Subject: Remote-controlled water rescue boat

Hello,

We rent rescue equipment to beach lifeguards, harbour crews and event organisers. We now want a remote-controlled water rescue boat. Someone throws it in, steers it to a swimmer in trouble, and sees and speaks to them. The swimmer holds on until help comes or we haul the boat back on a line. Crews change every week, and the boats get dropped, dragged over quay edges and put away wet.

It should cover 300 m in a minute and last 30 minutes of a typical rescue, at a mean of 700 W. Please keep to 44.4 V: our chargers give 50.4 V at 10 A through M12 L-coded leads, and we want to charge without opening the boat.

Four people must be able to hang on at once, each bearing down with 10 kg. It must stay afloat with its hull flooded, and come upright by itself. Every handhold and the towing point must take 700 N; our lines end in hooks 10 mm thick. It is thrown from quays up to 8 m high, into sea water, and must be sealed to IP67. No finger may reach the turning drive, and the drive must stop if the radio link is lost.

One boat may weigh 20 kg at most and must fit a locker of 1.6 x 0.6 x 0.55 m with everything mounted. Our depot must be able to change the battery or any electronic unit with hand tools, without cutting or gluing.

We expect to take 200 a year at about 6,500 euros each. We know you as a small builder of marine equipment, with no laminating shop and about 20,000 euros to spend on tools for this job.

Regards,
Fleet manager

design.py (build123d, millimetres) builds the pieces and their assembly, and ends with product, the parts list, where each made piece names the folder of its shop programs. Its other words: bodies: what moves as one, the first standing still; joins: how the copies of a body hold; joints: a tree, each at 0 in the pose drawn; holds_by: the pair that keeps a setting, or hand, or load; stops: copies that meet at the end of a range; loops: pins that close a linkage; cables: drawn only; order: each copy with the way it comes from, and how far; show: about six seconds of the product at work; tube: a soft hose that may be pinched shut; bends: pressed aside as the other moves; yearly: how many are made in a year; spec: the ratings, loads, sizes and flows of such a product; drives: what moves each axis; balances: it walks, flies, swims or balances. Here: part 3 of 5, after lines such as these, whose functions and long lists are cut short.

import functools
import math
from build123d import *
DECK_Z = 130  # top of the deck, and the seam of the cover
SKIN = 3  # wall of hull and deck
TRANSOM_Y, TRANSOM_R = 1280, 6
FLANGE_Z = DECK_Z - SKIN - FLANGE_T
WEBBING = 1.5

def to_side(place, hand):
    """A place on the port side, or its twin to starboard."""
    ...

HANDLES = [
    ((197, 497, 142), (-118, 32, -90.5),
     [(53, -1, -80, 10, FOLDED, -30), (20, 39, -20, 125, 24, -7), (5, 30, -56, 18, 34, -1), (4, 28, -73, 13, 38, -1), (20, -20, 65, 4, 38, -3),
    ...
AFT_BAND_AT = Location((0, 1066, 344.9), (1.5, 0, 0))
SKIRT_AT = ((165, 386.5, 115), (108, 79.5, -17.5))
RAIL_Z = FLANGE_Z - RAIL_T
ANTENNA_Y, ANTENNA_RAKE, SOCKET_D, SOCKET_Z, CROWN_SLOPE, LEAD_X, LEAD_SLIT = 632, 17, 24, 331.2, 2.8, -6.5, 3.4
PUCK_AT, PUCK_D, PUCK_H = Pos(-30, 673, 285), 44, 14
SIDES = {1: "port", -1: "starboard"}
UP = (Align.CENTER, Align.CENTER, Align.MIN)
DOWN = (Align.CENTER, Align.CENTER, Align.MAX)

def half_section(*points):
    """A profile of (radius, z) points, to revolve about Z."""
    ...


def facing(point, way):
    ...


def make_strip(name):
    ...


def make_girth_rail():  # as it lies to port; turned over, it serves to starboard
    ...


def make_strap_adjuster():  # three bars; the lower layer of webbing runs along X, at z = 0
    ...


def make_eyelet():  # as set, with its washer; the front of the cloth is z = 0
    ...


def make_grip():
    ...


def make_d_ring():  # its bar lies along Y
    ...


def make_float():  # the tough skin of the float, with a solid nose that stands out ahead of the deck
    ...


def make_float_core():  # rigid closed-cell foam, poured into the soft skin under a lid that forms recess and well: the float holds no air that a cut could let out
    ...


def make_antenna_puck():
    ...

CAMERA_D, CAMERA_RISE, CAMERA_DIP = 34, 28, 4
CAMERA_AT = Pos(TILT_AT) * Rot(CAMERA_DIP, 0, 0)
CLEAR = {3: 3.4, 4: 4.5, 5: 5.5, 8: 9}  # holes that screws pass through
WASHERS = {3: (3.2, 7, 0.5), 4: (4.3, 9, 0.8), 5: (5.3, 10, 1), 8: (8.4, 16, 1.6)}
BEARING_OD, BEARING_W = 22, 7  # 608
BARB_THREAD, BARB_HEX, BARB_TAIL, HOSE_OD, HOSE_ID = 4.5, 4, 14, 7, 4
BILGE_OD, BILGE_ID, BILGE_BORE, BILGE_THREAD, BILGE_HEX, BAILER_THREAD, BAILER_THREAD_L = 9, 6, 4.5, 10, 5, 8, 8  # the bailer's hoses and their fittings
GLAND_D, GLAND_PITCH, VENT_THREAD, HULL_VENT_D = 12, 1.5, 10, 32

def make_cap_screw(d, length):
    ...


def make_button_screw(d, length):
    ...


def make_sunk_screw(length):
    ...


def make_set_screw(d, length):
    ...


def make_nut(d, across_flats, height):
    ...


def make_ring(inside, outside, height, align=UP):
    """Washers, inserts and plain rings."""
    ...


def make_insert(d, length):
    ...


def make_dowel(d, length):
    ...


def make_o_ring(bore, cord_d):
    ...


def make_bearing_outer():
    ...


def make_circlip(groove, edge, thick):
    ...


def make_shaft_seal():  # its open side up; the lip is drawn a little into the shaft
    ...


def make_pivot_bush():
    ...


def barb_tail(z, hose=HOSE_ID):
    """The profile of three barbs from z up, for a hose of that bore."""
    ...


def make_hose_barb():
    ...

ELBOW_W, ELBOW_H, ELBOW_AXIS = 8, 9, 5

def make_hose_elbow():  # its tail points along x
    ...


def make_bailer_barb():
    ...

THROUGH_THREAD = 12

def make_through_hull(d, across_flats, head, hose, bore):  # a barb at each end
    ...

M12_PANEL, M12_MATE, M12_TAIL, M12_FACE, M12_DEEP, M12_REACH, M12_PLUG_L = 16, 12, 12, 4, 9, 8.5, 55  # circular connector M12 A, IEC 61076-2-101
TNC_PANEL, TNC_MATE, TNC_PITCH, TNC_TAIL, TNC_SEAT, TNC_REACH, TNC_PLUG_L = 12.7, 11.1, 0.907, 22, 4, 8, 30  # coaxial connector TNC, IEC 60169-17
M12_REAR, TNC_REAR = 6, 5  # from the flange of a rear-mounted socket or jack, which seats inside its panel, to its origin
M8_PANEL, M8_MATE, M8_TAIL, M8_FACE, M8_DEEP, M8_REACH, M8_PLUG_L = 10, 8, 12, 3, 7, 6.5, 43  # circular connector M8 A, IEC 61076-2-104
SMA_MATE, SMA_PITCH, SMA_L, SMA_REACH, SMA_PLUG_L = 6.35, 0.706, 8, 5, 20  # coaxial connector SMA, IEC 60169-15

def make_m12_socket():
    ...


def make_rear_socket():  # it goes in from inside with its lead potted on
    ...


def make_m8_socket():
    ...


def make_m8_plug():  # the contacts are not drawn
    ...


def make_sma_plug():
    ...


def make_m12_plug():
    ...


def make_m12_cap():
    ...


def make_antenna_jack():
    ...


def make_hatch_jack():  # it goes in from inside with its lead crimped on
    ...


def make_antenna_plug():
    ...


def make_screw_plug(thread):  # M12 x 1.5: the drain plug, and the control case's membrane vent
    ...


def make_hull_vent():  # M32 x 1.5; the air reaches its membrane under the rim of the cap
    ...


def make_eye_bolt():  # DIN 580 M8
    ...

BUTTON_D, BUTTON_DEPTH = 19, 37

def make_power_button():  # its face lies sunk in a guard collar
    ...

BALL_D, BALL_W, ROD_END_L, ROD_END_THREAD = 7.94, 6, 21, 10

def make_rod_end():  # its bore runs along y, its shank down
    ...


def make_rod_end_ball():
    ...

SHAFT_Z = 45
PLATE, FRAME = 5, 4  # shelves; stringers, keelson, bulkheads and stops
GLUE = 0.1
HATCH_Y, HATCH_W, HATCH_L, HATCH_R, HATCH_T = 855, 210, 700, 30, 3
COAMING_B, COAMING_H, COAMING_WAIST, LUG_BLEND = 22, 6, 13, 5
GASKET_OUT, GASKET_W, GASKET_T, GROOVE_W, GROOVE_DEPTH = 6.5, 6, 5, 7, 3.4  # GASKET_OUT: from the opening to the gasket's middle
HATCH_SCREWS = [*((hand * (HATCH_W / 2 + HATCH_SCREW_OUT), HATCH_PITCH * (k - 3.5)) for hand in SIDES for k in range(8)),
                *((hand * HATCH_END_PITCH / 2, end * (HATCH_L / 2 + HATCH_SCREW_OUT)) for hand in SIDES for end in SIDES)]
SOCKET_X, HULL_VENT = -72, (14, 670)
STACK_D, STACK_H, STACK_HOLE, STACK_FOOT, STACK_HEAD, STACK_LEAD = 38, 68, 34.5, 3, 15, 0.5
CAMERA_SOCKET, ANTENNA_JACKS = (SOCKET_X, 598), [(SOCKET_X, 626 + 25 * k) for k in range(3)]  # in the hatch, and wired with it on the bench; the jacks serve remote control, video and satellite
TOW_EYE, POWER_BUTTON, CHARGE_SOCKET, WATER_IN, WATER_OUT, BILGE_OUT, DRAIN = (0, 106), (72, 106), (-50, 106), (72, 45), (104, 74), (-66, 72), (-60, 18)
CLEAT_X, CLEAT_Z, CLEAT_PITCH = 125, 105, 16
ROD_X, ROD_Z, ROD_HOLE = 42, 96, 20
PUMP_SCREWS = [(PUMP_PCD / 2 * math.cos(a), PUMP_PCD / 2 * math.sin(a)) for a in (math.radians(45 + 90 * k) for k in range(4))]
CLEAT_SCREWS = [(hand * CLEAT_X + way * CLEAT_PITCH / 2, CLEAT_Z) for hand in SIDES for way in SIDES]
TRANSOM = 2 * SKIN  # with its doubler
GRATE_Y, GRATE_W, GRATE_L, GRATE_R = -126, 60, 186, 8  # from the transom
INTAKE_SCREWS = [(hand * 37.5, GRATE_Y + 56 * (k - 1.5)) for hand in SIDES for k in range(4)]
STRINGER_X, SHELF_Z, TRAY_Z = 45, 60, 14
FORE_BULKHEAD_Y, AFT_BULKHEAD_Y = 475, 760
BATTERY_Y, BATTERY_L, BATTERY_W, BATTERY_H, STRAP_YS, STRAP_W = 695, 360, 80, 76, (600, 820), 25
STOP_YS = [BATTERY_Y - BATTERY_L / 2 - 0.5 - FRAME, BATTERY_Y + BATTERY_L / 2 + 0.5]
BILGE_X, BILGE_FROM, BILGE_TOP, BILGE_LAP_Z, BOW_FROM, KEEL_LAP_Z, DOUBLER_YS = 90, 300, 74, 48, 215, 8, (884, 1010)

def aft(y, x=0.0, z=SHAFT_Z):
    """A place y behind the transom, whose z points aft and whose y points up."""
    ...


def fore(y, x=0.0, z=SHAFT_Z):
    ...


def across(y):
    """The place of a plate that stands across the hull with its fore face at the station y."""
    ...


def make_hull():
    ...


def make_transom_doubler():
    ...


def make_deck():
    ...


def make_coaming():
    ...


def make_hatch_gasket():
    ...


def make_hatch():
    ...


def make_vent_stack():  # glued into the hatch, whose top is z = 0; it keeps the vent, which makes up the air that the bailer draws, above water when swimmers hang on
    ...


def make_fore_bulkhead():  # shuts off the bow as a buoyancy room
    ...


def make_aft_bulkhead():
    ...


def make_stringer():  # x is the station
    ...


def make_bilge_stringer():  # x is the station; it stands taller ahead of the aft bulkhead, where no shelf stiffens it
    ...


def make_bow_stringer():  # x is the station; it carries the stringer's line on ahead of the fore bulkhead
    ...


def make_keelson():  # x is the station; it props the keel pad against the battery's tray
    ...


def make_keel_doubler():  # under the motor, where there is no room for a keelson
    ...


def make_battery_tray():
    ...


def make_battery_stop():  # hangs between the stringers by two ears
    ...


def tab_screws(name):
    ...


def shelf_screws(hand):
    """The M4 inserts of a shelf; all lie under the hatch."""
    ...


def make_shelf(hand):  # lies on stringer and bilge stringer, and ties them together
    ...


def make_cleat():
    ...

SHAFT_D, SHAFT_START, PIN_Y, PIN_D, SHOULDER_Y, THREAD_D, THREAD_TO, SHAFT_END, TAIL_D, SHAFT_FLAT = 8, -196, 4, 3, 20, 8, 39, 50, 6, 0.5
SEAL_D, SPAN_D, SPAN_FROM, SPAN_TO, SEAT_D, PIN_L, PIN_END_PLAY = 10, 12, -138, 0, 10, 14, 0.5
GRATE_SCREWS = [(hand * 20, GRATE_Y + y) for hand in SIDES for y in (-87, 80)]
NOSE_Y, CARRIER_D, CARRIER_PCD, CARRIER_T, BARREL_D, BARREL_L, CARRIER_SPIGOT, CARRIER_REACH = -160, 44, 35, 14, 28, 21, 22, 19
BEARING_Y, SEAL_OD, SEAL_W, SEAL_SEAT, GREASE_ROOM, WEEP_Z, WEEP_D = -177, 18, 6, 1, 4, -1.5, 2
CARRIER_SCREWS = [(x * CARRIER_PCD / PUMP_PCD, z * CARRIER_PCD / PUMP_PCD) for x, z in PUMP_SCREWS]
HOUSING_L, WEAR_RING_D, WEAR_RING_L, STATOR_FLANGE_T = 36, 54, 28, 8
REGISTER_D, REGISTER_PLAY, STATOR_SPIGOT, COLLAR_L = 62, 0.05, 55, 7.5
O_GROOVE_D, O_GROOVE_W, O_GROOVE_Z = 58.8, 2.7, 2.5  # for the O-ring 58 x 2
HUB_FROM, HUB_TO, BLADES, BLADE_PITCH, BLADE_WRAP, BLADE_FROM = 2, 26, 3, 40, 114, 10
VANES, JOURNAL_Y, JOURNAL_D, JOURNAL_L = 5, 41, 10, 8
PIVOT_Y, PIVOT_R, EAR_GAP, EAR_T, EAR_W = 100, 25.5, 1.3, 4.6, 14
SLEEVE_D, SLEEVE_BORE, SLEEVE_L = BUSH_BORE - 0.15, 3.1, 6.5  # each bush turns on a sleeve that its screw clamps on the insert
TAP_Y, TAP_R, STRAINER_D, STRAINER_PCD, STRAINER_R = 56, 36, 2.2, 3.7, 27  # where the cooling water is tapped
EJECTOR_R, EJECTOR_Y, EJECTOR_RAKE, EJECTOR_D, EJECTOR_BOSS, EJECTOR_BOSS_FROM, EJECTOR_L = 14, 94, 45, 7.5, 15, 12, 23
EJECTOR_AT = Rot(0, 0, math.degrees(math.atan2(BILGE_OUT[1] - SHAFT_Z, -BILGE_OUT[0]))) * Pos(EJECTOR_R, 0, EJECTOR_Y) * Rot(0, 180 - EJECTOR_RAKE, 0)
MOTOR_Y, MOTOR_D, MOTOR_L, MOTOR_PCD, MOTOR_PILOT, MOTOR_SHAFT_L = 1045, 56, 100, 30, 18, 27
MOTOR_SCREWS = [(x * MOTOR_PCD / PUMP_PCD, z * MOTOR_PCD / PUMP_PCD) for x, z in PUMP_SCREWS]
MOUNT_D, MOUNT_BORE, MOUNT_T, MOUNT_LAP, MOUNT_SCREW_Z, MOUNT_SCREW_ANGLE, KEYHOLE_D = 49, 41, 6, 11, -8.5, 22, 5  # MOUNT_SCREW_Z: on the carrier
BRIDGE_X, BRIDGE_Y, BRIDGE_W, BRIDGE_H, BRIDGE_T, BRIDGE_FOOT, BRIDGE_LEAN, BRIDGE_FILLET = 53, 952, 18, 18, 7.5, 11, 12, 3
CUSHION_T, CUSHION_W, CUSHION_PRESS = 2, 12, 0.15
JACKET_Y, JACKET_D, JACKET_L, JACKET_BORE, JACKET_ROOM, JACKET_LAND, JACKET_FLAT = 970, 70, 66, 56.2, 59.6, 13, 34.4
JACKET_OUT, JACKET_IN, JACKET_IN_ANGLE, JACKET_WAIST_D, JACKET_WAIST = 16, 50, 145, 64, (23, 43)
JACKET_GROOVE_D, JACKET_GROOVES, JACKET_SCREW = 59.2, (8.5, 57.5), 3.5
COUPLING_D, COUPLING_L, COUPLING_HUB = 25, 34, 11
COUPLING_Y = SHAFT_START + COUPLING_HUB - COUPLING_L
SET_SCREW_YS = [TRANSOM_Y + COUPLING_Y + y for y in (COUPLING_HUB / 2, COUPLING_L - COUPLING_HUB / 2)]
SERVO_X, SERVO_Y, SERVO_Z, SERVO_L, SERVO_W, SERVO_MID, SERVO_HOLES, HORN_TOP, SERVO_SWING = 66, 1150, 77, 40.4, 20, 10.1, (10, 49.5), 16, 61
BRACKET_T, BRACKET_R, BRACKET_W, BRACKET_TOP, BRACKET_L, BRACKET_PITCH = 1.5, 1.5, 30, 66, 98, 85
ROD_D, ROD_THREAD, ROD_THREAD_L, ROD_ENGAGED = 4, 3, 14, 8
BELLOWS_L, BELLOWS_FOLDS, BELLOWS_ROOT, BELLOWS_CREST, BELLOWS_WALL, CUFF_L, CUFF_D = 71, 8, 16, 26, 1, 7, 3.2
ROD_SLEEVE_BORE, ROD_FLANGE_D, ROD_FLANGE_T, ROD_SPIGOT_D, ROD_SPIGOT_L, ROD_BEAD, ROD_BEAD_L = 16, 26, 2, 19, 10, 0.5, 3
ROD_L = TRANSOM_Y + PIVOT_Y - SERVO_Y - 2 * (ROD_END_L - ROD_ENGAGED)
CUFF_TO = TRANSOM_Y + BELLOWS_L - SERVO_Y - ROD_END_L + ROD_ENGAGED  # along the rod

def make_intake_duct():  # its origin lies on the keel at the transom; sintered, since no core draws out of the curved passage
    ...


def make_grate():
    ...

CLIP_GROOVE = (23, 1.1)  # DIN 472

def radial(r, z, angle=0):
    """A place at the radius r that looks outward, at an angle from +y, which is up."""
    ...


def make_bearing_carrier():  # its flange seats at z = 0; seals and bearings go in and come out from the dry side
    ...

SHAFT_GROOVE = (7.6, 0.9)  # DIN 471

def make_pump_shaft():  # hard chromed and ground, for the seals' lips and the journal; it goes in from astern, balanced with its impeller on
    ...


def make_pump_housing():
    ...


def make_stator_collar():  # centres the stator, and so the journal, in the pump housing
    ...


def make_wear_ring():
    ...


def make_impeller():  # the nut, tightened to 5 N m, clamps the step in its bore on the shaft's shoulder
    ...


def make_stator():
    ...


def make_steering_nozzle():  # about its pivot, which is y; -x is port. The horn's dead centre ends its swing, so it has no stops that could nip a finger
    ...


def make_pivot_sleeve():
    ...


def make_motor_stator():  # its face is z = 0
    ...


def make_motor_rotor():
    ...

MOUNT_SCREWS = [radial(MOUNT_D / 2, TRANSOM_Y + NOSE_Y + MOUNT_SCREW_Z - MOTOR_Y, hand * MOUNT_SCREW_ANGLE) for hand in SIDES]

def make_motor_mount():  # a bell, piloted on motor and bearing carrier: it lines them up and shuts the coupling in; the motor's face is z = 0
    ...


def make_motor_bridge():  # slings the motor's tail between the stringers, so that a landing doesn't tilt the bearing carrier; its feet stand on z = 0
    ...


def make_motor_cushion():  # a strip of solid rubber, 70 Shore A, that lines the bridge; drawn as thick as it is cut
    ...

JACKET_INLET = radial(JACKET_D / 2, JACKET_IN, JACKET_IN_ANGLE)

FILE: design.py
def make_cooling_jacket():
    outer, bore = JACKET_D / 2, JACKET_BORE / 2
    groove = lambda z: ((bore, z - O_GROOVE_W / 2), (JACKET_GROOVE_D / 2, z - O_GROOVE_W / 2), (JACKET_GROOVE_D / 2, z + O_GROOVE_W / 2), (bore, z + O_GROOVE_W / 2))
    with BuildPart() as jacket:
        revolve(half_section((outer, JACKET_L - 1), (outer, 1), (outer - 1, 0), (bore + 0.5, 0), (bore, 0.5), *groove(JACKET_GROOVES[0]), (bore, JACKET_LAND), (JACKET_ROOM / 2, JACKET_LAND), (JACKET_ROOM / 2, JACKET_L - JACKET_LAND),
                             (bore, JACKET_L - JACKET_LAND), *groove(JACKET_GROOVES[1]), (bore, JACKET_L - 0.5), (bore + 0.5, JACKET_L), (outer - 1, JACKET_L)), Axis.Z)
        revolve(half_section(*((JACKET_WAIST_D / 2, z) for z in JACKET_WAIST), *((outer, z) for z in JACKET_WAIST[::-1])), Axis.Z, mode=Mode.SUBTRACT)
        with Locations((0, JACKET_FLAT, 0)):
            Box(30, 2, JACKET_WAIST[0], align=(Align.CENTER, Align.MIN, Align.MIN), mode=Mode.SUBTRACT)
        with Locations(radial(JACKET_FLAT, JACKET_OUT), JACKET_INLET):
            Hole(2.5, 8)
        with Locations(Pos(0, JACKET_FLAT, JACKET_SCREW) * Rot(-90, 0, 0)):
            Hole(1.5, 8)
    return jacket.part


def sectors(inner, outer, start, angle, count, z, height):
    with BuildPart() as jaws:
        for k in range(count):
            with BuildSketch(Plane.XZ.rotated((0, 0, start + 360 * k / count))):
                Polygon((inner, z), (outer, z), (outer, z + height), (inner, z + height), align=None)
            revolve(axis=Axis.Z, revolution_arc=angle)
    return jaws.part


def make_coupling_hub(turn):
    jaws = sectors(6.5, COUPLING_D / 2, turn - 30, 60, 2, COUPLING_HUB, COUPLING_L - 2 * COUPLING_HUB - 0.5)
    with BuildPart() as hub:
        Cylinder(COUPLING_D / 2, COUPLING_HUB, align=UP)
        add(jaws)
        Hole(SHAFT_D / 2 + 0.01)
        with Locations(Pos(0, 0, COUPLING_HUB / 2) * Rot(-90, 0, 0)):
            Cylinder(2, COUPLING_D, align=UP, mode=Mode.SUBTRACT)
    return hub.part


def make_coupling_spider():
    legs = sectors(6, COUPLING_D / 2, 30, 30, 4, COUPLING_HUB, COUPLING_L - 2 * COUPLING_HUB)
    with BuildPart() as spider:
        with Locations((0, 0, COUPLING_HUB)):
            Cylinder(6.4, COUPLING_L - 2 * COUPLING_HUB, align=UP)
        add(legs)
        Hole(SHAFT_D / 2 + 0.5)
    return spider.part


def make_servo_case():  # the underside of its ears is z = 0
    with BuildPart() as case:
        with Locations((0, SERVO_MID, -26.7)):
            Box(SERVO_W, SERVO_L, 36.7, align=UP)
        fillet(case.edges().filter_by(Axis.Z), 1)
        with BuildSketch(), Locations((0, SERVO_MID)):
            RectangleRounded(SERVO_W, 54.5, 1.6)
            with GridLocations(*SERVO_HOLES, 2, 2):
                Circle(2.2, mode=Mode.SUBTRACT)
        extrude(amount=2.5)
        with Locations((0, 0, 10), (0, 8, 10)):
            Cylinder(6.5, 1.6, align=UP)
        with Locations((0, 0, 11.6)):
            Hole(3, 4)
    return case.part


def make_servo_output():  # the splined shaft with its aluminium horn
    reach = SERVO_X - ROD_X
    with BuildPart() as output:
        revolve(half_section((0, 7.65), (2.95, 7.65), (2.95, 12.1), (5.5, 12.1), (5.5, 17), (2.7, 17), (2.7, 18.5), (0, 18.5)), Axis.Z)
        with BuildSketch(Plane.XY.offset(HORN_TOP - 3.5)), Locations((-reach / 2, 0)):
            SlotCenterToCenter(reach, 7)
        extrude(amount=2.8)
        with Locations((-reach, 0, HORN_TOP)):
            Cylinder(2.75, 1, align=DOWN)  # lifts the rod end clear of the arm
            Hole(1.5)
    return output.part


BRACKET_H = SERVO_Z - SHELF_Z - PLATE


def make_servo_bracket():  # a hat; its feet stand on z = 0
    wall, t = (BRACKET_TOP - BRACKET_T) / 2, BRACKET_T
    with BuildPart() as bracket:
        with BuildSketch(Plane.YZ):
            with BuildLine():
                FilletPolyline((-BRACKET_L / 2, t / 2), (-wall, t / 2), (-wall, BRACKET_H - t / 2), (wall, BRACKET_H - t / 2), (wall, t / 2), (BRACKET_L / 2, t / 2), radius=BRACKET_R + t / 2)
            trace(line_width=t)
        extrude(amount=BRACKET_W / 2, both=True)
        with BuildSketch():
            RectangleRounded(SERVO_W + 0.6, SERVO_L + 0.6, 1)
            with GridLocations(*SERVO_HOLES, 2, 2):
                Circle(CLEAR[3] / 2)
            with GridLocations(0, BRACKET_PITCH, 1, 2):
                Circle(CLEAR[4] / 2)
        extrude(amount=BRACKET_H, mode=Mode.SUBTRACT)
    return bracket.part


def make_pushrod():
    end, r = ROD_THREAD / 2, ROD_D / 2
    half = [(0, 0), (end - 0.3, 0), (end, 0.3), (end, ROD_THREAD_L), (r, ROD_THREAD_L + r - end)]
    with BuildPart() as rod:
        revolve(half_section(*half, (r, CUFF_TO - CUFF_L), (CUFF_D / 2, CUFF_TO - CUFF_L), (CUFF_D / 2, CUFF_TO), (r, CUFF_TO), *((radius, ROD_L - z) for radius, z in half[::-1])), Axis.Z)
    return rod.part


def make_rod_sleeve():  # glued into the transom, whose outside is z = 0
    bore, neck, spigot = ROD_SLEEVE_BORE / 2, ROD_HOLE / 2 - GLUE, ROD_SPIGOT_D / 2
    with BuildPart() as sleeve:
        revolve(half_section((bore, -TRANSOM), (neck, -TRANSOM), (neck, 0), (ROD_FLANGE_D / 2, 0), (ROD_FLANGE_D / 2, ROD_FLANGE_T), (spigot, ROD_FLANGE_T), (spigot, ROD_SPIGOT_L - ROD_BEAD_L),
                             (spigot + ROD_BEAD, ROD_SPIGOT_L - ROD_BEAD_L), (spigot + ROD_BEAD, ROD_SPIGOT_L - 1.5), (spigot - ROD_BEAD, ROD_SPIGOT_L), (bore, ROD_SPIGOT_L)), Axis.Z)
    return sleeve.part


FOOT_OD, CUFF_OD = ROD_SPIGOT_D + 3, CUFF_D + 3


def make_bellows():  # the transom's outside is z = 0; foot and cuff are drawn a little into sleeve and rod
    start, foot, cuff = ROD_SPIGOT_L + 1, ROD_SPIGOT_D / 2 - 0.1, CUFF_D / 2 - 0.1
    pitch = (BELLOWS_L - CUFF_L - 1 - start) / BELLOWS_FOLDS
    zigzag = lambda less: [((BELLOWS_CREST if k % 2 else BELLOWS_ROOT) / 2 - less, start + k * pitch / 2) for k in range(1, 2 * BELLOWS_FOLDS + 1)]
    with BuildPart() as bellows:
        revolve(half_section((foot, ROD_FLANGE_T), (FOOT_OD / 2, ROD_FLANGE_T), (FOOT_OD / 2, start), *zigzag(0), (BELLOWS_ROOT / 2, BELLOWS_L - CUFF_L + 1), (CUFF_OD / 2, BELLOWS_L - CUFF_L + 1), (CUFF_OD / 2, BELLOWS_L - 1),
                             (CUFF_OD / 2 + 0.8, BELLOWS_L - 1), (CUFF_OD / 2 + 0.8, BELLOWS_L), (cuff, BELLOWS_L), (cuff, BELLOWS_L - CUFF_L), (BELLOWS_ROOT / 2 - BELLOWS_WALL, BELLOWS_L - CUFF_L), *zigzag(BELLOWS_WALL)[::-1], (foot + ROD_BEAD, start),
                             (foot + ROD_BEAD, ROD_SPIGOT_L - ROD_BEAD_L), (foot, ROD_SPIGOT_L - ROD_BEAD_L)), Axis.Z)
    return bellows.part


def make_cable_tie(d):  # as drawn tight round the diameter d, and cut off
    with BuildPart() as tie:
        Cylinder(d / 2 + 0.8, 2.5, align=UP)
        with Locations((0, d / 2, 1.25)):
            Box(4.5, 3.6, 4.5, align=(Align.CENTER, Align.MIN, Align.CENTER))
        Hole(d / 2 - 0.2)
    return tie.part


# ---- Bilge: a pick-up for the bailer, and a probe by which the board warns the rescuer; both lie low and aft, against the starboard stringer
PICKUP_W, PICKUP_L, PICKUP_H, PROBE_W, PROBE_L, PROBE_H, ELECTRODE_L = 16, 24, 21.5, 8, 14, 16, 4
PICKUP_AT, PROBE_AT = Pos(-STRINGER_X - FRAME - PICKUP_W / 2, 1195, 5.5), Pos(-STRINGER_X - FRAME - PROBE_W / 2, 1224, 11)
PROBE_HOLE = facing((-PROBE_W / 2, 0, 7), (-1, 0, 0))  # on the probe
PROBE_SCREW_AT = PROBE_AT * PROBE_HOLE


def make_bilge_pickup():  # the flap of its non-return valve is not drawn
    with BuildPart() as pickup:
        Box(PICKUP_W, PICKUP_L, PICKUP_H, align=UP)
        fillet(pickup.edges().filter_by(Axis.Z), 2)
        revolve(half_section((0, PICKUP_H), *barb_tail(PICKUP_H, BILGE_ID)), Axis.Z)
        with Locations((0, 0, 1.5)):
            Box(PICKUP_W - 4, PICKUP_L - 4, PICKUP_H - 4, align=UP, mode=Mode.SUBTRACT)
            Cylinder(BILGE_BORE / 2, 3 * PICKUP_H, align=UP, mode=Mode.SUBTRACT)
            with GridLocations(0, 4, 1, 5):
                Box(PICKUP_W - 6, 2.2, 4, mode=Mode.SUBTRACT)  # the strainer
    return pickup.part


def make_leak_probe():
    with BuildPart() as probe:
        Box(PROBE_W, PROBE_L, PROBE_H, align=UP)
        with GridLocations(0, 8, 1, 2):
            Cylinder(1, ELECTRODE_L, align=DOWN)
        with Locations(PROBE_HOLE):
            Hole(CLEAR[3] / 2)
    return probe.part


# ---- Hoses. Cooling: from the stator through the transom, the jacket and the speed controller, and out again. Bailer: from the bilge through the transom to the stator
HOSE_Z = 116
JACKET_AT = aft(JACKET_Y - TRANSOM_Y)
ELBOW_AT = JACKET_AT * JACKET_INLET * Rot(0, 0, -90)
BAILER_AT = aft(0) * EJECTOR_AT * Pos(0, 0, EJECTOR_L)
COOLING, BAILING = (HOSE_OD, HOSE_ID, 16), (BILGE_OD, BILGE_ID, 20)  # outside, bore, radius of the bends

def hose_routes():
    (in_x, in_z), (out_x, out_z), (bilge_x, bilge_z), (_, esc_y, _, esc_l, _) = WATER_IN, WATER_OUT, BILGE_OUT, POWER_UNITS["Speed controller"]
    inside, outlet_y, turn_y = TRANSOM_Y - THROUGH_THREAD, JACKET_Y + JACKET_OUT, esc_y - esc_l / 2 - 32
    elbow, pickup = (ELBOW_AT * Pos(ELBOW_W / 2, 0, ELBOW_AXIS)).position, PICKUP_AT.position
    reach = (math.hypot(bilge_x, bilge_z - SHAFT_Z) - EJECTOR_R) / math.sin(math.radians(EJECTOR_RAKE)) - EJECTOR_L
    bailer, corner = ((BAILER_AT * Pos(0, 0, z)).position for z in (BILGE_HEX, reach))
    return {"Tap hose": (COOLING, [(TAP_R + BARB_HEX, TRANSOM_Y + TAP_Y, SHAFT_Z), (in_x, TRANSOM_Y + TAP_Y, in_z), (in_x, TRANSOM_Y + BARB_HEX, in_z)]),
            "Jacket hose": (COOLING, [(in_x, inside, in_z), (in_x, 1132, in_z), (34, 1080, 32), elbow + (0, 22, 0), elbow]),
            "Controller hose": (COOLING, [(0, outlet_y, SHAFT_Z + JACKET_FLAT + BARB_HEX), (0, outlet_y, HOSE_Z), (out_x, turn_y, HOSE_Z), (out_x, turn_y, out_z), (out_x, esc_y - esc_l / 2, out_z)]),
            "Outlet hose": (COOLING, [(out_x, esc_y + esc_l / 2, out_z), (out_x, inside, out_z)]),
            "Bilge hose": (BAILING, [pickup + (0, 0, PICKUP_H), (pickup.X, pickup.Y, bilge_z), (bilge_x, pickup.Y + 40, bilge_z), (bilge_x, inside, bilge_z)]),
            "Bailer hose": (BAILING, [(bilge_x, TRANSOM_Y + BILGE_HEX, bilge_z), corner, bailer])}


def make_hose(name):
    (outside, bore, radius), route = hose_routes()[name]
    with BuildPart() as hose:
        with BuildLine() as path:
            FilletPolyline(*route, radius=radius) if len(route) > 2 else Line(*route)
        with BuildSketch(Plane(route[0], z_dir=Vector(route[1]) - Vector(route[0]))):
            Circle(outside / 2)
            Circle(bore / 2, mode=Mode.SUBTRACT)
        sweep(path=path.wire())
    return hose.part


def hose_clip_places(kind):
    ends = [(Vector(a), Vector(b)) for size, route in hose_routes().values() if size == kind for a, b in (route[:2], route[:-3:-1])]
    return [facing(a, b - a) * Pos(0, 0, 3) for a, b in ends]


# ---- Battery and electronics
SHELF_TOP = SHELF_Z + PLATE
BATTERY_Z = TRAY_Z + SKIN
PLUG_Y, PLUG_Z, PLUG_L, CONTACT_D, CONTACT_PITCH, CONTACT_IN = 705, 80, 34, 6, 14, 20
SMALL_PLUG, SMALL_PLUG_IN, SMALL_PLUG_OUT = (12, 26), 8, 20  # of the charge lead
PHASE_W, PHASE_L, PHASE_H, PHASE_EAR, PHASE_SCREW_PITCH, PHASE_NOSE, SIGNAL_Y = 18, 58, 16, 4, 66, (12, 52, 8), 19  # the motor's plug, with contacts like the battery's
PHASE_YS = [CONTACT_PITCH * k - 20 for k in range(3)]
# sealed units on the port shelf: x, y, width, length, height
POWER_UNITS = {"Main fuse": (86, 805, 28, 44, 28), "Safety switch": (86, 890, 44, 56, 28), "Speed controller": (86, 1030, 56, 96, 34)}
UNITS = POWER_UNITS | {"Video transmitter": (-77, 855, 44, 50, 18)}
UNIT_TAB, UNIT_TAB_T = 14, 3
PHASE_PLUG = Pos(-14, 0, POWER_UNITS["Speed controller"][4])  # on the speed controller
PHASE_SCREWS = [PHASE_PLUG * Pos(0, end * PHASE_SCREW_PITCH / 2) for end in SIDES]
SMA_AT, FEED_AT = (facing((x, -UNITS["Video transmitter"][3] / 2, 11), (0, -1, 0)) for x in (-13, 13))  # on the video transmitter: its aerial's jack, and the camera's socket
CHARGE_PLUG = Plane((-22, BATTERY_L / 2, 64), (0, 0, 1), (0, 1, 0)).location  # on the battery
SINK_W, SINK_L, SINK_H, SINK_T, SINK_R = 54, 120, 30, 1.5, 1.5
CASE_X, CASE_Y, CASE_W, CASE_L, CASE_H, CASE_WALL, CASE_R, CASE_CORNER, LID_H = -94, 1066, 94, 180, 38, 3, 6, 13, 7
CASE_POSTS, LID_SEAT, CASE_FOOT_X = [(hand * 42, end * 85) for hand in SIDES for end in SIDES], 3.5, 39
# the case stands on two pins under the deck and is screwed down inboard of them, so that it comes out through the hatch
CASE_PINS, CASE_SCREWS = ([(CASE_X + hand * CASE_FOOT_X, CASE_Y + end * (CASE_L + UNIT_TAB) / 2) for end in SIDES] for hand in (-1, 1))
CASE_PIN_D, CASE_GASKET, CASE_GROOVE = 4, (1.8, 2.4), (2.2, 1.7)  # wide, high
CASE_SOCKETS = {**{name: facing((CASE_W / 2, 24 * k - 10, 26), (1, 0, 0)) for k, name in enumerate(("Supply", "Throttle", "Servo"))}, "Video": facing((19, -CASE_L / 2, 24), (0, -1, 0))}
CASE_JACKS = [facing((x, -CASE_L / 2, 24), (0, -1, 0)) for x in (-2, -21)]  # remote control, satellite
CASE_VENT, LEAK_SOCKET = facing((0, CASE_L / 2, 22), (0, 1, 0)), facing((22, CASE_L / 2, 24), (0, 1, 0))
BOARD_W, BOARD_L, BOARD_T, BOARD_Y, BOARD_Z, BOARD_R = 74, 104, 1.6, 20, 7, 3
BOARD_SCREWS = [(hand * (BOARD_W / 2 - 4), end * (BOARD_L / 2 - 4)) for hand in SIDES for end in SIDES]
BOARD_PLUGS = {"Supply": (22, 43), "Throttle": (0, 43), "Servo": (-22, 43), "Satellite": (-20, -45), "Receiver": (0, -45), "Video": (20, -45), "Leak": (10, 30)}
RADIOS = {"Receiver": (14, -52, 44, 26, 13), "Satellite receiver": (-25, -52, 22, 20, 8)}  # as POWER_UNITS, in the case


def contact_places():
    return [Pos(0, pole * CONTACT_PITCH / 2, 0) * Rot(0, 90, 0) for pole in (-1, 1)]


def plug_nose(seal=0.0):
    """What enters the socket of a small plug; its cut corner is the key."""
    with BuildPart() as nose:
        Box(SMALL_PLUG[0] - 2 + seal, SMALL_PLUG[1] - 2 + seal, SMALL_PLUG_IN, align=DOWN)
        chamfer(nose.edges().filter_by(Axis.Z).sort_by_distance((*SMALL_PLUG, 0))[0], 3)
    return nose.part


def make_small_plug():  # its shoulder is z = 0; the contacts are not drawn
    with BuildPart() as plug:
        Box(*SMALL_PLUG, SMALL_PLUG_OUT, align=UP)
        fillet(plug.edges().filter_by(Axis.Z), 2)
        add(plug_nose(0.04))
    return plug.part


def phase_nose(seal=0.0):
    """What enters the speed controller: a keyed, sealing shroud, three power pins and two for the thermistor."""
    width, length, depth = PHASE_NOSE
    with BuildPart() as nose:
        Box(width + seal, length + seal, depth, align=DOWN)
        chamfer(nose.edges().filter_by(Axis.Z).sort_by_distance((width, length, 0))[0], 3)
        with Locations(*((0, y) for y in PHASE_YS)):
            Cylinder(CONTACT_D / 2, CONTACT_IN, align=DOWN)
        with Locations((0, SIGNAL_Y)), GridLocations(5, 0, 2, 1):
            Cylinder(0.75, depth + 6, align=DOWN)
    return nose.part


def make_phase_plug():  # its shoulder is z = 0; two screws lock it
    with BuildPart() as plug:
        with BuildSketch():
            RectangleRounded(PHASE_W, PHASE_L, 2)
        extrude(amount=PHASE_H)
        with BuildSketch():
            SlotCenterToCenter(PHASE_SCREW_PITCH, 10, rotation=90)
            with GridLocations(0, PHASE_SCREW_PITCH, 1, 2):
                Circle(CLEAR[3] / 2, mode=Mode.SUBTRACT)
        extrude(amount=PHASE_EAR)
        add(phase_nose(0.04))
    return plug.part


def make_battery():
    with BuildPart() as battery:
        Box(BATTERY_W, BATTERY_L, BATTERY_H, align=UP)
        fillet(battery.edges().filter_by(Axis.Y), 3)
        with Locations((BATTERY_W / 2, PLUG_Y - BATTERY_Y, PLUG_Z - BATTERY_Z)):
            Box(20, 26, 12, mode=Mode.SUBTRACT)  # its socket
            with Locations((-10, 0, 6)):
                Box(20, 4, 3, align=(Align.MIN, Align.CENTER, Align.CENTER), mode=Mode.SUBTRACT)  # the key's way
            with Locations(*contact_places()):
                Cylinder(CONTACT_D / 2, 2 * CONTACT_IN, mode=Mode.SUBTRACT)
        add(CHARGE_PLUG * plug_nose(), mode=Mode.SUBTRACT)
    return battery.part


def make_battery_plug():  # keyed; its shoulder is x = 0
    with BuildPart() as plug:
        Box(PLUG_L - 10, 30, 15, align=(Align.MIN, Align.CENTER, Align.CENTER))
        fillet(plug.edges().filter_by(Axis.X), 3)
        Box(10, 26.04, 12.04, align=(Align.MAX, Align.CENTER, Align.CENTER))
        with Locations((0, 0, 6)):
            Box(10, 3.6, 2.6, align=(Align.MAX, Align.CENTER, Align.CENTER))
        with Locations(*contact_places()):
            Hole(CONTACT_D / 2)
    return plug.part


def make_battery_contact():
    with BuildPart() as contact:
        with Locations((0, 0, -CONTACT_IN)):
            Cylinder(CONTACT_D / 2, CONTACT_IN + PLUG_L - 10, align=UP)
        chamfer(contact.edges().sort_by(Axis.Z)[0], 1)
    return contact.part


def make_buckle_strap(wide, high):  # as drawn tight round a load and the plate under it
    with BuildPart() as strap:
        with BuildSketch(Plane.XZ), Locations((0, high / 2)):
            RectangleRounded(wide + 2 * WEBBING, high + 2 * WEBBING, WEBBING)
            Rectangle(wide, high, mode=Mode.SUBTRACT)
        extrude(amount=STRAP_W / 2, both=True)
        with BuildSketch(Plane.XY.offset(high + 0.5)):
            RectangleRounded(36, STRAP_W + 6, 4)
        extrude(amount=9)
    return strap.part


def make_unit(name):
    x, _, width, length, height = UNITS[name]
    with BuildPart() as unit:
        Box(width, length, height, align=UP)
        fillet(unit.edges().group_by(Axis.Z)[-1], 2)
        with BuildSketch():
            RectangleRounded(16, length + 2 * UNIT_TAB, 4)
            with GridLocations(0, length + UNIT_TAB, 1, 2):
                Circle(CLEAR[4] / 2, mode=Mode.SUBTRACT)
        extrude(amount=UNIT_TAB_T)
        if name == "Speed controller":  # its cooling pipe
            pipe = Pos(WATER_OUT[0] - x, 0, WATER_OUT[1] - SHELF_TOP) * Rot(90, 0, 0)
            tail = barb_tail(length / 2)
            revolve(pipe * half_section(*((r, -z) for r, z in tail[::-1]), *tail), Axis(pipe.position, (0, 1, 0)))
            with Locations(pipe):
                Hole(1.25)
            add(PHASE_PLUG * phase_nose(), mode=Mode.SUBTRACT)
            with Locations(*PHASE_SCREWS):
                Hole(1.5, 8)
        if name == "Video transmitter":
            with Locations(SMA_AT):
                Cylinder(SMA_MATE / 2, SMA_L, align=UP)
            with Locations(FEED_AT * Pos(0, 0, M8_FACE)):
                Cylinder(6, M8_FACE, align=DOWN)
                Hole(M8_MATE / 2, M8_DEEP)
    return unit.part


def make_heat_sink():
    wall, t = (SINK_W - SINK_T) / 2, SINK_T
    with BuildPart() as sink:
        with BuildSketch(Plane.XZ):
            with BuildLine():
                FilletPolyline((-wall, SINK_H), (-wall, t / 2), (wall, t / 2), (wall, SINK_H), radius=SINK_R + t / 2)
            trace(line_width=t)
        extrude(amount=SINK_L / 2, both=True)
        with GridLocations(0, UNITS["Video transmitter"][3] + UNIT_TAB, 1, 2):
            Hole(CLEAR[4] / 2)
    return sink.part


def case_room(out=0.0):
    """The plan of the case's inside, whose corners are cut off for the lid's screws."""
    with BuildSketch() as room:
        Rectangle(CASE_W - 2 * (CASE_WALL - out), CASE_L - 2 * (CASE_WALL - out))
        chamfer(room.vertices(), CASE_CORNER + out * (2 - math.sqrt(2)))
    return room.sketch


def case_band(width):
    return case_room((CASE_WALL + width) / 2) - case_room((CASE_WALL - width) / 2)


def make_control_case():
    with BuildPart() as case:
        with BuildSketch():
            RectangleRounded(CASE_W, CASE_L + 2 * UNIT_TAB, CASE_R)
            with GridLocations(2 * CASE_FOOT_X, CASE_L + UNIT_TAB, 2, 2):
                Circle(CLEAR[4] / 2, mode=Mode.SUBTRACT)
        extrude(amount=UNIT_TAB_T)
        with BuildSketch():
            RectangleRounded(CASE_W, CASE_L, CASE_R)
        extrude(amount=CASE_H)
        extrude(Pos(0, 0, CASE_WALL) * case_room(), CASE_H, mode=Mode.SUBTRACT)
        with Locations(*((x, BOARD_Y + y, BOARD_Z) for x, y in BOARD_SCREWS)):
            Cylinder(3.5, BOARD_Z, align=DOWN)
            Hole(1.5, BOARD_Z - 1.5)
        with Locations(*((x, y, CASE_H) for x, y in CASE_POSTS)):
            Hole(1.5, 8)
        for places, d in ((CASE_SOCKETS.values(), M12_PANEL + 0.2), (CASE_JACKS, TNC_PANEL + 0.3), ([CASE_VENT], GLAND_D + 0.3), ([LEAK_SOCKET], M8_PANEL + 0.2)):
            with Locations(*places):
                Hole(d / 2, CASE_WALL)
    return case.part


def make_case_gasket():
    with BuildPart() as gasket:
        extrude(case_band(CASE_GASKET[0]), CASE_GASKET[1])
    return gasket.part


def make_case_lid():
    with BuildPart() as lid:
        with BuildSketch():
            RectangleRounded(CASE_W, CASE_L, CASE_R)
        extrude(amount=LID_H)
        extrude(case_room(), LID_H - CASE_WALL, mode=Mode.SUBTRACT)
        extrude(case_band(CASE_GROOVE[0]), CASE_GROOVE[1], mode=Mode.SUBTRACT)
        with Locations(*((x, y, LID_H) for x, y in CASE_POSTS)):
            CounterBoreHole(CLEAR[3] / 2, 3.1, LID_H - LID_SEAT)
    return lid.part


def make_control_board():
    with BuildPart() as board:
        with BuildSketch():
            RectangleRounded(BOARD_W, BOARD_L, BOARD_R)
            with Locations(*BOARD_SCREWS):
                Circle(1.6, mode=Mode.SUBTRACT)
        extrude(amount=BOARD_T)
    return board.part


def make_radio(name):
    with BuildPart() as module:
        Box(*RADIOS[name][2:], align=UP)
        fillet(module.edges().filter_by(Axis.Z), 2)
    return module.part


# ---- Where the copies stand
UPSIDE_DOWN = Rot(180, 0, 0)
HATCH_Z = DECK_Z + COAMING_H
ON_SOCKET, ON_JACK, ON_M8, ON_SMA = (Pos(0, 0, z) for z in (M12_FACE - M12_REACH, TNC_SEAT, M8_FACE - M8_REACH, SMA_L - SMA_REACH))  # where a plug stands when it is screwed home
BATTERY_AT = Pos(0, BATTERY_Y, BATTERY_Z)
UNIT_AT = {name: Pos(x, y, SHELF_TOP + SINK_T * (name not in POWER_UNITS)) for name, (x, y, *_) in UNITS.items()}
CASE_AT = Pos(CASE_X, CASE_Y, SHELF_TOP)
BOARD_AT = CASE_AT * Pos(0, BOARD_Y, BOARD_Z)
# Sockets and jacks. Those in hatch and transom have their flanges inside and their nuts outside; those of the case, the other way round
SOCKETS = {"Camera": Pos(*CAMERA_SOCKET, HATCH_Z + M12_REAR), "Charge": aft(M12_REAR - TRANSOM, *CHARGE_SOCKET), **{name: CASE_AT * place for name, place in CASE_SOCKETS.items()}}
JACKS = [*(Pos(*spot, HATCH_Z + TNC_REAR) for spot in ANTENNA_JACKS), *(CASE_AT * place for place in CASE_JACKS)]
IN_CASE = Pos(0, 0, -CASE_WALL) * UPSIDE_DOWN
SOCKET_NUTS = [Pos(*CAMERA_SOCKET, HATCH_Z + HATCH_T), aft(0, *CHARGE_SOCKET), *(SOCKETS[name] * IN_CASE for name in CASE_SOCKETS)]
JACK_NUTS = [*(Pos(*spot, HATCH_Z + HATCH_T) for spot in ANTENNA_JACKS), *(place * IN_CASE for place in JACKS[3:])]
LEAK_PLUG_AT, FEED_PLUG_AT, SMA_PLUG_AT = CASE_AT * LEAK_SOCKET * ON_M8, UNIT_AT["Video transmitter"] * FEED_AT * ON_M8, UNIT_AT["Video transmitter"] * SMA_AT * ON_SMA
BRACKET_AT = Pos(SERVO_X, SERVO_Y + SERVO_MID, SHELF_TOP)
MOTOR_AT = aft(MOTOR_Y - TRANSOM_Y)
TAP_AT = facing((TAP_R, TRANSOM_Y + TAP_Y, SHAFT_Z), (1, 0, 0))
ROD_END_AT = [fore(SERVO_Y - TRANSOM_Y, ROD_X, ROD_Z), aft(PIVOT_Y, ROD_X, ROD_Z)]
ROD_YS = (SERVO_Y, TRANSOM_Y + PIVOT_Y)
PIVOTS = [facing((0, TRANSOM_Y + PIVOT_Y, SHAFT_Z + hand * PIVOT_R), (0, 0, hand)) for hand in SIDES]
SERVO_SCREWS = [BRACKET_AT * Pos(a * SERVO_HOLES[0] / 2, b * SERVO_HOLES[1] / 2, BRACKET_H) for a in SIDES for b in SIDES]
LENS_AT = CAMERA_AT * Pos(0, 0, CAMERA_RISE) * Rot(-90, 0, 0)
MEGAPHONE_AT = AFT_BAND_AT * Pos(0, 0, WEBBING / 2)
SOCKET_AT = Pos(0, ANTENNA_Y, SOCKET_Z)
SKIRT_PLACES = {hand: to_side(Location(*SKIRT_AT), hand) for hand in SIDES}
HANDLE_PLACES = {hand: [to_side(Location(at, turn), hand) for at, turn, _, _ in HANDLES] for hand in SIDES}
SHELF_SCREWS = shelf_screws(1) + shelf_screws(-1)
UNIT_SCREWS = [spot for name in POWER_UNITS for spot in tab_screws(name)]

if __name__ == "__main__":
    stringer, battery_stop, cleat, grip, d_ring, eyelet = make_stringer(), make_battery_stop(), make_cleat(), make_grip(), make_d_ring(), make_eyelet()
    ring_loop, lacing_tab, crown_strap = make_strip("Ring loop"), make_strip("Lacing tab"), make_strip("Crown strap")
    insert_m3, insert_m4, short_insert_m4, insert_m5 = make_insert(3, 6), make_insert(4, 8), make_insert(4, 5), make_insert(5, 10)
    washer_m3, washer_m4, washer_m5, washer_m8 = (make_ring(*WASHERS[d]) for d in (3, 4, 5, 8))
    screw_m3x6, screw_m3x10, screw_m3x12, screw_m3x20, screw_m4x12, screw_m5x60 = (make_cap_screw(*size) for size in ((3, 6), (3, 10), (3, 12), (3, 20), (4, 12), (5, 60)))
    button_m4x6, button_m4x8, button_m4x10, button_m4x16, sunk_screw = make_button_screw(4, 6), make_button_screw(4, 8), make_button_screw(4, 10), make_button_screw(4, 16), make_sunk_screw(8)
    barb, through_hull, hose_clip, thin_nut_m12 = make_hose_barb(), make_through_hull(8, 13, BARB_HEX, HOSE_ID, 2.5), make_ring(HOSE_OD - 0.4, HOSE_OD + 1, 6), make_nut(GLAND_D, 18, 6)
    bilge_stringer, bow_stringer, girth_rail, adjuster = make_bilge_stringer(), make_bow_stringer(), make_girth_rail(), make_strap_adjuster()
    assembly = Compound(children=[
        Location() * make_hull(),  # Hull-1
        across(TRANSOM_Y - TRANSOM) * make_transom_doubler(),  # Transom doubler-1
        across(FORE_BULKHEAD_Y) * make_fore_bulkhead(),  # Fore bulkhead-1
        across(AFT_BULKHEAD_Y) * make_aft_bulkhead(),  # Aft bulkhead-1
        *[Plane.YZ.offset(x).location * stringer for x in (STRINGER_X, -STRINGER_X - FRAME)],  # Stringer
        *[Plane.YZ.offset(x).location * bilge_stringer for x in (BILGE_X, -BILGE_X - SKIN)],  # Bilge stringer
        *[Plane.YZ.offset(x).location * bow_stringer for x in (STRINGER_X, -STRINGER_X - SKIN)],  # Bow stringer
        Plane.YZ.offset(-FRAME / 2).location * make_keelson(),  # Keelson-1
        Pos(0, sum(DOUBLER_YS) / 2, SKIN) * make_keel_doubler(),  # Keel doubler-1
        *[place * girth_rail for place in (Pos(0, 0, RAIL_Z), Pos(0, 0, FLANGE_Z) * Rot(0, 180, 0))],  # Girth rail
        Pos(0, BATTERY_Y, TRAY_Z) * make_battery_tray(),  # Battery tray-1
        *[across(y) * battery_stop for y in STOP_YS],  # Battery stop
        Pos(0, 0, SHELF_Z) * make_shelf(1),  # Port shelf-1
        Pos(0, 0, SHELF_Z) * make_shelf(-1),  # Starboard shelf-1
        *[Pos(x, y, SHELF_TOP) * short_insert_m4 for x, y in SHELF_SCREWS],  # Shelf insert
        Pos(0, 0, DECK_Z - SKIN) * make_deck(),  # Deck-1
        Pos(0, HATCH_Y, DECK_Z) * make_coaming(),  # Coaming-1
        *[Pos(x, HATCH_Y + y, HATCH_Z) * short_insert_m4 for x, y in HATCH_SCREWS],  # Coaming insert
        Pos(0, HATCH_Y, HATCH_Z - GROOVE_DEPTH) * make_hatch_gasket(),  # Hatch gasket-1
        Pos(0, HATCH_Y, HATCH_Z) * make_hatch(),  # Hatch-1
        *[Pos(x, HATCH_Y + y, HATCH_Z + HATCH_T) * button_m4x8 for x, y in HATCH_SCREWS],  # Hatch screw
        SOCKETS["Camera"] * make_rear_socket(),  # Camera socket-1
        SOCKETS["Camera"] * ON_SOCKET * make_m12_plug(),  # Camera plug-1
        SOCKETS["Charge"] * make_rear_socket(),  # Charge socket-1
        SOCKETS["Charge"] * ON_SOCKET * make_m12_cap(),  # Charge cap-1
        *[place * make_nut(M12_PANEL, 19, 3) for place in SOCKET_NUTS],  # Socket nut
        *[place * make_hatch_jack() for place in JACKS[:3]],  # Hatch jack
        *[place * make_antenna_jack() for place in JACKS[3:]],  # Antenna jack
        *[place * make_nut(TNC_PANEL, 16, 3) for place in JACK_NUTS],  # Antenna jack nut
        *[place * ON_JACK * make_antenna_plug() for place in JACKS],  # Antenna plug
        Pos(*HULL_VENT, HATCH_Z + HATCH_T) * make_vent_stack(),  # Vent stack-1
        Pos(*HULL_VENT, HATCH_Z + HATCH_T + STACK_H) * make_hull_vent(),  # Hull vent-1
        *[aft(0, hand * CLEAT_X, CLEAT_Z) * cleat for hand in SIDES],  # Cleat
        *[fore(0, *spot) * insert_m4 for spot in CLEAT_SCREWS],  # Cleat insert
        *[fore(-TRANSOM, *spot) * washer_m4 for spot in CLEAT_SCREWS],  # Cleat washer
        *[fore(-TRANSOM - WASHERS[4][2], *spot) * screw_m4x12 for spot in CLEAT_SCREWS],  # Cleat screw
        aft(0, *TOW_EYE) * make_eye_bolt(),  # Tow eye-1
        fore(-TRANSOM, *TOW_EYE) * washer_m8,  # Tow eye washer-1
        fore(-TRANSOM - WASHERS[8][2], *TOW_EYE) * make_nut(8, 13, 4),  # Tow eye nut-1
        aft(0, *DRAIN) * make_screw_plug(12),  # Drain plug-1
        fore(-TRANSOM, *DRAIN) * thin_nut_m12,  # Drain nut-1
        aft(0, *POWER_BUTTON) * make_power_button(),  # Power button-1
        fore(-TRANSOM, *POWER_BUTTON) * make_nut(BUTTON_D, 22, 3),  # Power button nut-1
        *[aft(0, *spot) * through_hull for spot in (WATER_IN, WATER_OUT)],  # Through-hull fitting
        *[fore(-TRANSOM, *spot) * make_nut(8, 13, 4) for spot in (WATER_IN, WATER_OUT)],  # Through-hull nut
        aft(0, *BILGE_OUT) * make_through_hull(BILGE_THREAD, 14, BILGE_HEX, BILGE_ID, BILGE_BORE),  # Bilge fitting-1
        fore(-TRANSOM, *BILGE_OUT) * make_nut(BILGE_THREAD, 14, 4),  # Bilge fitting nut-1
        PICKUP_AT * make_bilge_pickup(),  # Bilge pickup-1
        PROBE_AT * make_leak_probe(),  # Leak probe-1
        PROBE_SCREW_AT * Pos(0, 0, -PROBE_W) * make_insert(3, FRAME),  # Probe insert-1
        PROBE_SCREW_AT * screw_m3x12,  # Probe screw-1
        Pos(0, TRANSOM_Y, 0) * make_intake_duct(),  # Intake duct-1
        *[Pos(x, TRANSOM_Y + y, SKIN) * UPSIDE_DOWN * insert_m3 for x, y in INTAKE_SCREWS + GRATE_SCREWS],  # Sole insert
        *[Pos(x, TRANSOM_Y + y, 0) * UPSIDE_DOWN * sunk_screw for x, y in INTAKE_SCREWS],  # Intake screw
        Pos(0, TRANSOM_Y + GRATE_Y, 0) * make_grate(),  # Intake grate-1
        *[Pos(x, TRANSOM_Y + y, 0) * UPSIDE_DOWN * sunk_screw for x, y in GRATE_SCREWS],  # Grate screw
        aft(NOSE_Y) * make_bearing_carrier(),  # Bearing carrier-1
        *[fore(NOSE_Y) * Pos(x, z) * insert_m3 for x, z in CARRIER_SCREWS],  # Carrier insert
        *[fore(NOSE_Y - CARRIER_T) * Pos(x, z) * screw_m3x20 for x, z in CARRIER_SCREWS],  # Carrier screw
        *[aft(NOSE_Y + SEAL_SEAT + k * (SEAL_W + GREASE_ROOM)) * make_shaft_seal() for k in range(2)],  # Shaft seal
        *[aft(BEARING_Y + k * BEARING_W) * make_bearing_outer() for k in range(2)],  # Bearing outer ring
        *[aft(BEARING_Y + k * BEARING_W) * make_ring(SHAFT_D, 12.5, BEARING_W) for k in range(2)],  # Bearing inner ring
        fore(BEARING_Y) * make_circlip(CLIP_GROOVE[0], 18, 1),  # Bore circlip-1
        fore(BEARING_Y) * make_circlip(SHAFT_GROOVE[0], 11, 0.8),  # Shaft circlip-1
        aft(0) * make_pump_shaft(),  # Pump shaft-1
        Pos(0, TRANSOM_Y + PIN_Y, SHAFT_Z - PIN_L / 2) * make_dowel(PIN_D, PIN_L),  # Drive pin-1
        aft(0) * make_pump_housing(),  # Pump housing-1
        aft(HOUSING_L - COLLAR_L) * make_stator_collar(),  # Stator collar-1
        aft(HOUSING_L - COLLAR_L + O_GROOVE_Z + O_GROOVE_W / 2) * make_o_ring(58, 2),  # Pump O-ring-1
        aft(0) * make_wear_ring(),  # Wear ring-1
        aft(0) * make_impeller(),  # Impeller-1
        aft(HUB_TO) * washer_m8,  # Impeller washer-1
        aft(HUB_TO + WASHERS[8][2]) * make_nut(THREAD_D, 13, 9.2),  # Impeller nut-1
        aft(0) * make_stator(),  # Pump stator-1
        aft(JOURNAL_Y) * make_ring(TAIL_D + 0.06, JOURNAL_D, JOURNAL_L),  # Tail journal-1
        *[aft(-TRANSOM) * Pos(x, z) * insert_m5 for x, z in PUMP_SCREWS],  # Pump insert
        *[aft(HOUSING_L + STATOR_FLANGE_T) * Pos(x, z) * washer_m5 for x, z in PUMP_SCREWS],  # Pump washer
        *[aft(HOUSING_L + STATOR_FLANGE_T + WASHERS[5][2]) * Pos(x, z) * screw_m5x60 for x, z in PUMP_SCREWS],  # Pump screw
        aft(PIVOT_Y) * make_steering_nozzle(),  # Steering nozzle-1
        *[place * insert_m3 for place in PIVOTS],  # Pivot insert
        *[place * Pos(0, 0, EAR_GAP) * UPSIDE_DOWN * make_pivot_bush() for place in PIVOTS],  # Pivot bush
        *[place * make_pivot_sleeve() for place in PIVOTS],  # Pivot sleeve
        *[place * Pos(0, 0, SLEEVE_L) * screw_m3x12 for place in PIVOTS],  # Pivot screw
        Pos(ROD_X, ROD_YS[1], ROD_Z - BALL_W / 2) * insert_m3,  # Nozzle insert-1
        MOTOR_AT * make_motor_stator(),  # Motor stator-1
        MOTOR_AT * make_motor_rotor(),  # Motor rotor-1
        MOTOR_AT * make_motor_mount(),  # Motor mount-1
        *[MOTOR_AT * Pos(x, z, MOUNT_T) * screw_m4x12 for x, z in MOTOR_SCREWS],  # Motor screw
        *[MOTOR_AT * place * sunk_screw for place in MOUNT_SCREWS],  # Mount screw
        Pos(0, BRIDGE_Y, SHELF_TOP) * make_motor_bridge(),  # Motor bridge-1
        aft(BRIDGE_Y - TRANSOM_Y - CUSHION_W / 2) * make_motor_cushion(),  # Motor cushion-1
        *[Pos(hand * BRIDGE_X, BRIDGE_Y, SHELF_TOP + BRIDGE_FOOT) * button_m4x16 for hand in SIDES],  # Bridge screw
        JACKET_AT * make_cooling_jacket(),  # Cooling jacket-1
        *[JACKET_AT * Pos(0, 0, z) * make_o_ring(56, 2) for z in JACKET_GROOVES],  # Jacket O-ring
        Pos(0, JACKET_Y + JACKET_SCREW, SHAFT_Z + MOTOR_D / 2 + 6) * make_set_screw(3, 6),  # Jacket set screw-1
        TAP_AT * make_insert(5, 6),  # Tap insert-1
        TAP_AT * barb,  # Hose barb-1
        JACKET_AT * radial(JACKET_FLAT, JACKET_OUT) * barb,  # Jacket barb-1

        ELBOW_AT * make_hose_elbow(),  # Jacket elbow-1
        BAILER_AT * make_insert(BAILER_THREAD, BAILER_THREAD_L),  # Bailer insert-1
        BAILER_AT * make_bailer_barb(),  # Bailer barb-1
        aft(COUPLING_Y) * make_coupling_hub(0),  # Coupling motor hub-1
        aft(COUPLING_Y) * make_coupling_spider(),  # Coupling spider-1
        fore(COUPLING_Y + COUPLING_L) * make_coupling_hub(90),  # Coupling pump hub-1
        *[Pos(0, y, SHAFT_Z + SHAFT_D / 2 - SHAFT_FLAT + 8) * make_set_screw(4, 8) for y in SET_SCREW_YS],  # Coupling set screw
        Location() * make_hose("Tap hose"),  # Tap hose-1
        Location() * make_hose("Jacket hose"),  # Jacket hose-1
        Location() * make_hose("Controller hose"),  # Controller hose-1
        Location() * make_hose("Outlet hose"),  # Outlet hose-1
        Location() * make_hose("Bilge hose"),  # Bilge hose-1
        Location() * make_hose("Bailer hose"),  # Bailer hose-1
        *[place * hose_clip for place in hose_clip_places(COOLING)],  # Hose clip
        *[place * make_ring(BILGE_OD - 0.4, BILGE_OD + 1, 6) for place in hose_clip_places(BAILING)],  # Bilge clip
        BRACKET_AT * make_servo_bracket(),  # Servo bracket-1
        *[BRACKET_AT * Pos(0, end * BRACKET_PITCH / 2, BRACKET_T) * button_m4x6 for end in SIDES],  # Bracket screw
        Pos(SERVO_X, SERVO_Y, SERVO_Z) * make_servo_case(),  # Servo case-1
        Pos(SERVO_X, SERVO_Y, SERVO_Z) * make_servo_output(),  # Servo output-1
        *[place * Pos(0, 0, 2.5) * washer_m3 for place in SERVO_SCREWS],  # Servo washer
        *[place * Pos(0, 0, 3) * screw_m3x10 for place in SERVO_SCREWS],  # Servo screw
        *[place * Pos(0, 0, -BRACKET_T) * UPSIDE_DOWN * make_nut(3, 5.5, 4) for place in SERVO_SCREWS],  # Servo nut
        ROD_END_AT[1] * Pos(0, 0, ROD_ENGAGED - ROD_END_L - ROD_L) * make_pushrod(),  # Pushrod-1
        *[place * make_rod_end() for place in ROD_END_AT],  # Rod end
        *[place * Pos(0, 0, -ROD_END_L) * UPSIDE_DOWN * make_nut(3, 5.5, 2.4) for place in ROD_END_AT],  # Rod nut
        *[Pos(ROD_X, y, ROD_Z) * make_rod_end_ball() for y in ROD_YS],  # Rod end ball
        Pos(ROD_X, ROD_YS[0], ROD_Z + BALL_W / 2) * screw_m3x10,  # Horn screw-1
        Pos(ROD_X, ROD_YS[1], ROD_Z + BALL_W / 2) * screw_m3x12,  # Link screw-1
        aft(0, ROD_X, ROD_Z) * make_rod_sleeve(),  # Rod sleeve-1
        aft(0, ROD_X, ROD_Z) * make_bellows(),  # Bellows-1
        aft(ROD_FLANGE_T + 1.5, ROD_X, ROD_Z) * make_cable_tie(FOOT_OD),  # Foot tie-1
        aft(BELLOWS_L - 4.75, ROD_X, ROD_Z) * make_cable_tie(CUFF_OD),  # Cuff tie-1
        BATTERY_AT * make_battery(),  # Battery-1
        BATTERY_AT * CHARGE_PLUG * make_small_plug(),  # Charge plug-1
        Pos(BATTERY_W / 2, PLUG_Y, PLUG_Z) * make_battery_plug(),  # Battery plug-1
        *[Pos(BATTERY_W / 2, PLUG_Y, PLUG_Z) * place * make_battery_contact() for place in contact_places()],  # Battery contact
        *[Pos(0, y, TRAY_Z) * make_buckle_strap(BATTERY_W, BATTERY_H + SKIN) for y in STRAP_YS],  # Battery strap
        UNIT_AT["Main fuse"] * make_unit("Main fuse"),  # Main fuse-1
        UNIT_AT["Safety switch"] * make_unit("Safety switch"),  # Safety switch-1
        UNIT_AT["Speed controller"] * make_unit("Speed controller"),  # Speed controller-1
        UNIT_AT["Speed controller"] * PHASE_PLUG * make_phase_plug(),  # Phase plug-1
        *[UNIT_AT["Speed controller"] * place * Pos(0, 0, PHASE_EAR) * screw_m3x10 for place in PHASE_SCREWS],  # Phase plug screw
        *[Pos(x, y, SHELF_TOP + UNIT_TAB_T) * button_m4x8 for x, y in UNIT_SCREWS],  # Unit screw
        CASE_AT * make_control_case(),  # Control case-1
        SOCKETS["Supply"] * make_m12_socket(),  # Supply socket-1
        SOCKETS["Supply"] * ON_SOCKET * make_m12_plug(),  # Supply plug-1
        SOCKETS["Throttle"] * make_m12_socket(),  # Throttle socket-1
        SOCKETS["Throttle"] * ON_SOCKET * make_m12_plug(),  # Throttle plug-1
        SOCKETS["Servo"] * make_m12_socket(),  # Servo socket-1
        SOCKETS["Servo"] * ON_SOCKET * make_m12_plug(),  # Servo plug-1
        SOCKETS["Video"] * make_m12_socket(),  # Video socket-1
        SOCKETS["Video"] * ON_SOCKET * make_m12_plug(),  # Video plug-1
        CASE_AT * CASE_VENT * make_screw_plug(VENT_THREAD),  # Case vent-1
        CASE_AT * CASE_VENT * IN_CASE * thin_nut_m12,  # Case vent nut-1
        CASE_AT * LEAK_SOCKET * make_m8_socket(),  # Leak socket-1
        CASE_AT * LEAK_SOCKET * IN_CASE * make_nut(M8_PANEL, 12, 2.5),  # Leak socket nut-1
        LEAK_PLUG_AT * make_m8_plug(),  # Leak plug-1
        BOARD_AT * make_control_board(),  # Control board-1
        *[BOARD_AT * Pos(x, y, BOARD_T) * screw_m3x6 for x, y in BOARD_SCREWS],  # Board screw
        CASE_AT * Pos(*RADIOS["Receiver"][:2], CASE_WALL) * make_radio("Receiver"),  # Receiver-1
        CASE_AT * Pos(*RADIOS["Satellite receiver"][:2], CASE_WALL) * make_radio("Satellite receiver"),  # Satellite receiver-1
        CASE_AT * Pos(0, 0, CASE_H + CASE_GROOVE[1] - CASE_GASKET[1]) * make_case_gasket(),  # Case gasket-1
        CASE_AT * Pos(0, 0, CASE_H) * make_case_lid(),  # Case lid-1
        *[CASE_AT * Pos(x, y, CASE_H + LID_SEAT) * screw_m3x10 for x, y in CASE_POSTS],  # Lid screw
        *[Pos(x, y, SHELF_Z) * make_dowel(CASE_PIN_D, 10) for x, y in CASE_PINS],  # Case pin
        *[Pos(x, y, SHELF_TOP + UNIT_TAB_T) * button_m4x8 for x, y in CASE_SCREWS],  # Case screw
        UNIT_AT["Video transmitter"] * Pos(0, 0, -SINK_T) * make_heat_sink(),  # Heat sink-1
        UNIT_AT["Video transmitter"] * make_unit("Video transmitter"),  # Video transmitter-1
        *[Pos(x, y, SHELF_TOP + SINK_T + UNIT_TAB_T) * button_m4x10 for x, y in tab_screws("Video transmitter")],  # Transmitter screw
        FEED_PLUG_AT * make_m8_plug(),  # Feed plug-1
        SMA_PLUG_AT * make_sma_plug(),  # Transmitter plug-1
        Location() * make_float(),  # Float-1
        Location() * make_float_core(),  # Float core-1
        PUCK_AT * make_antenna_puck(),  # Antenna puck-1
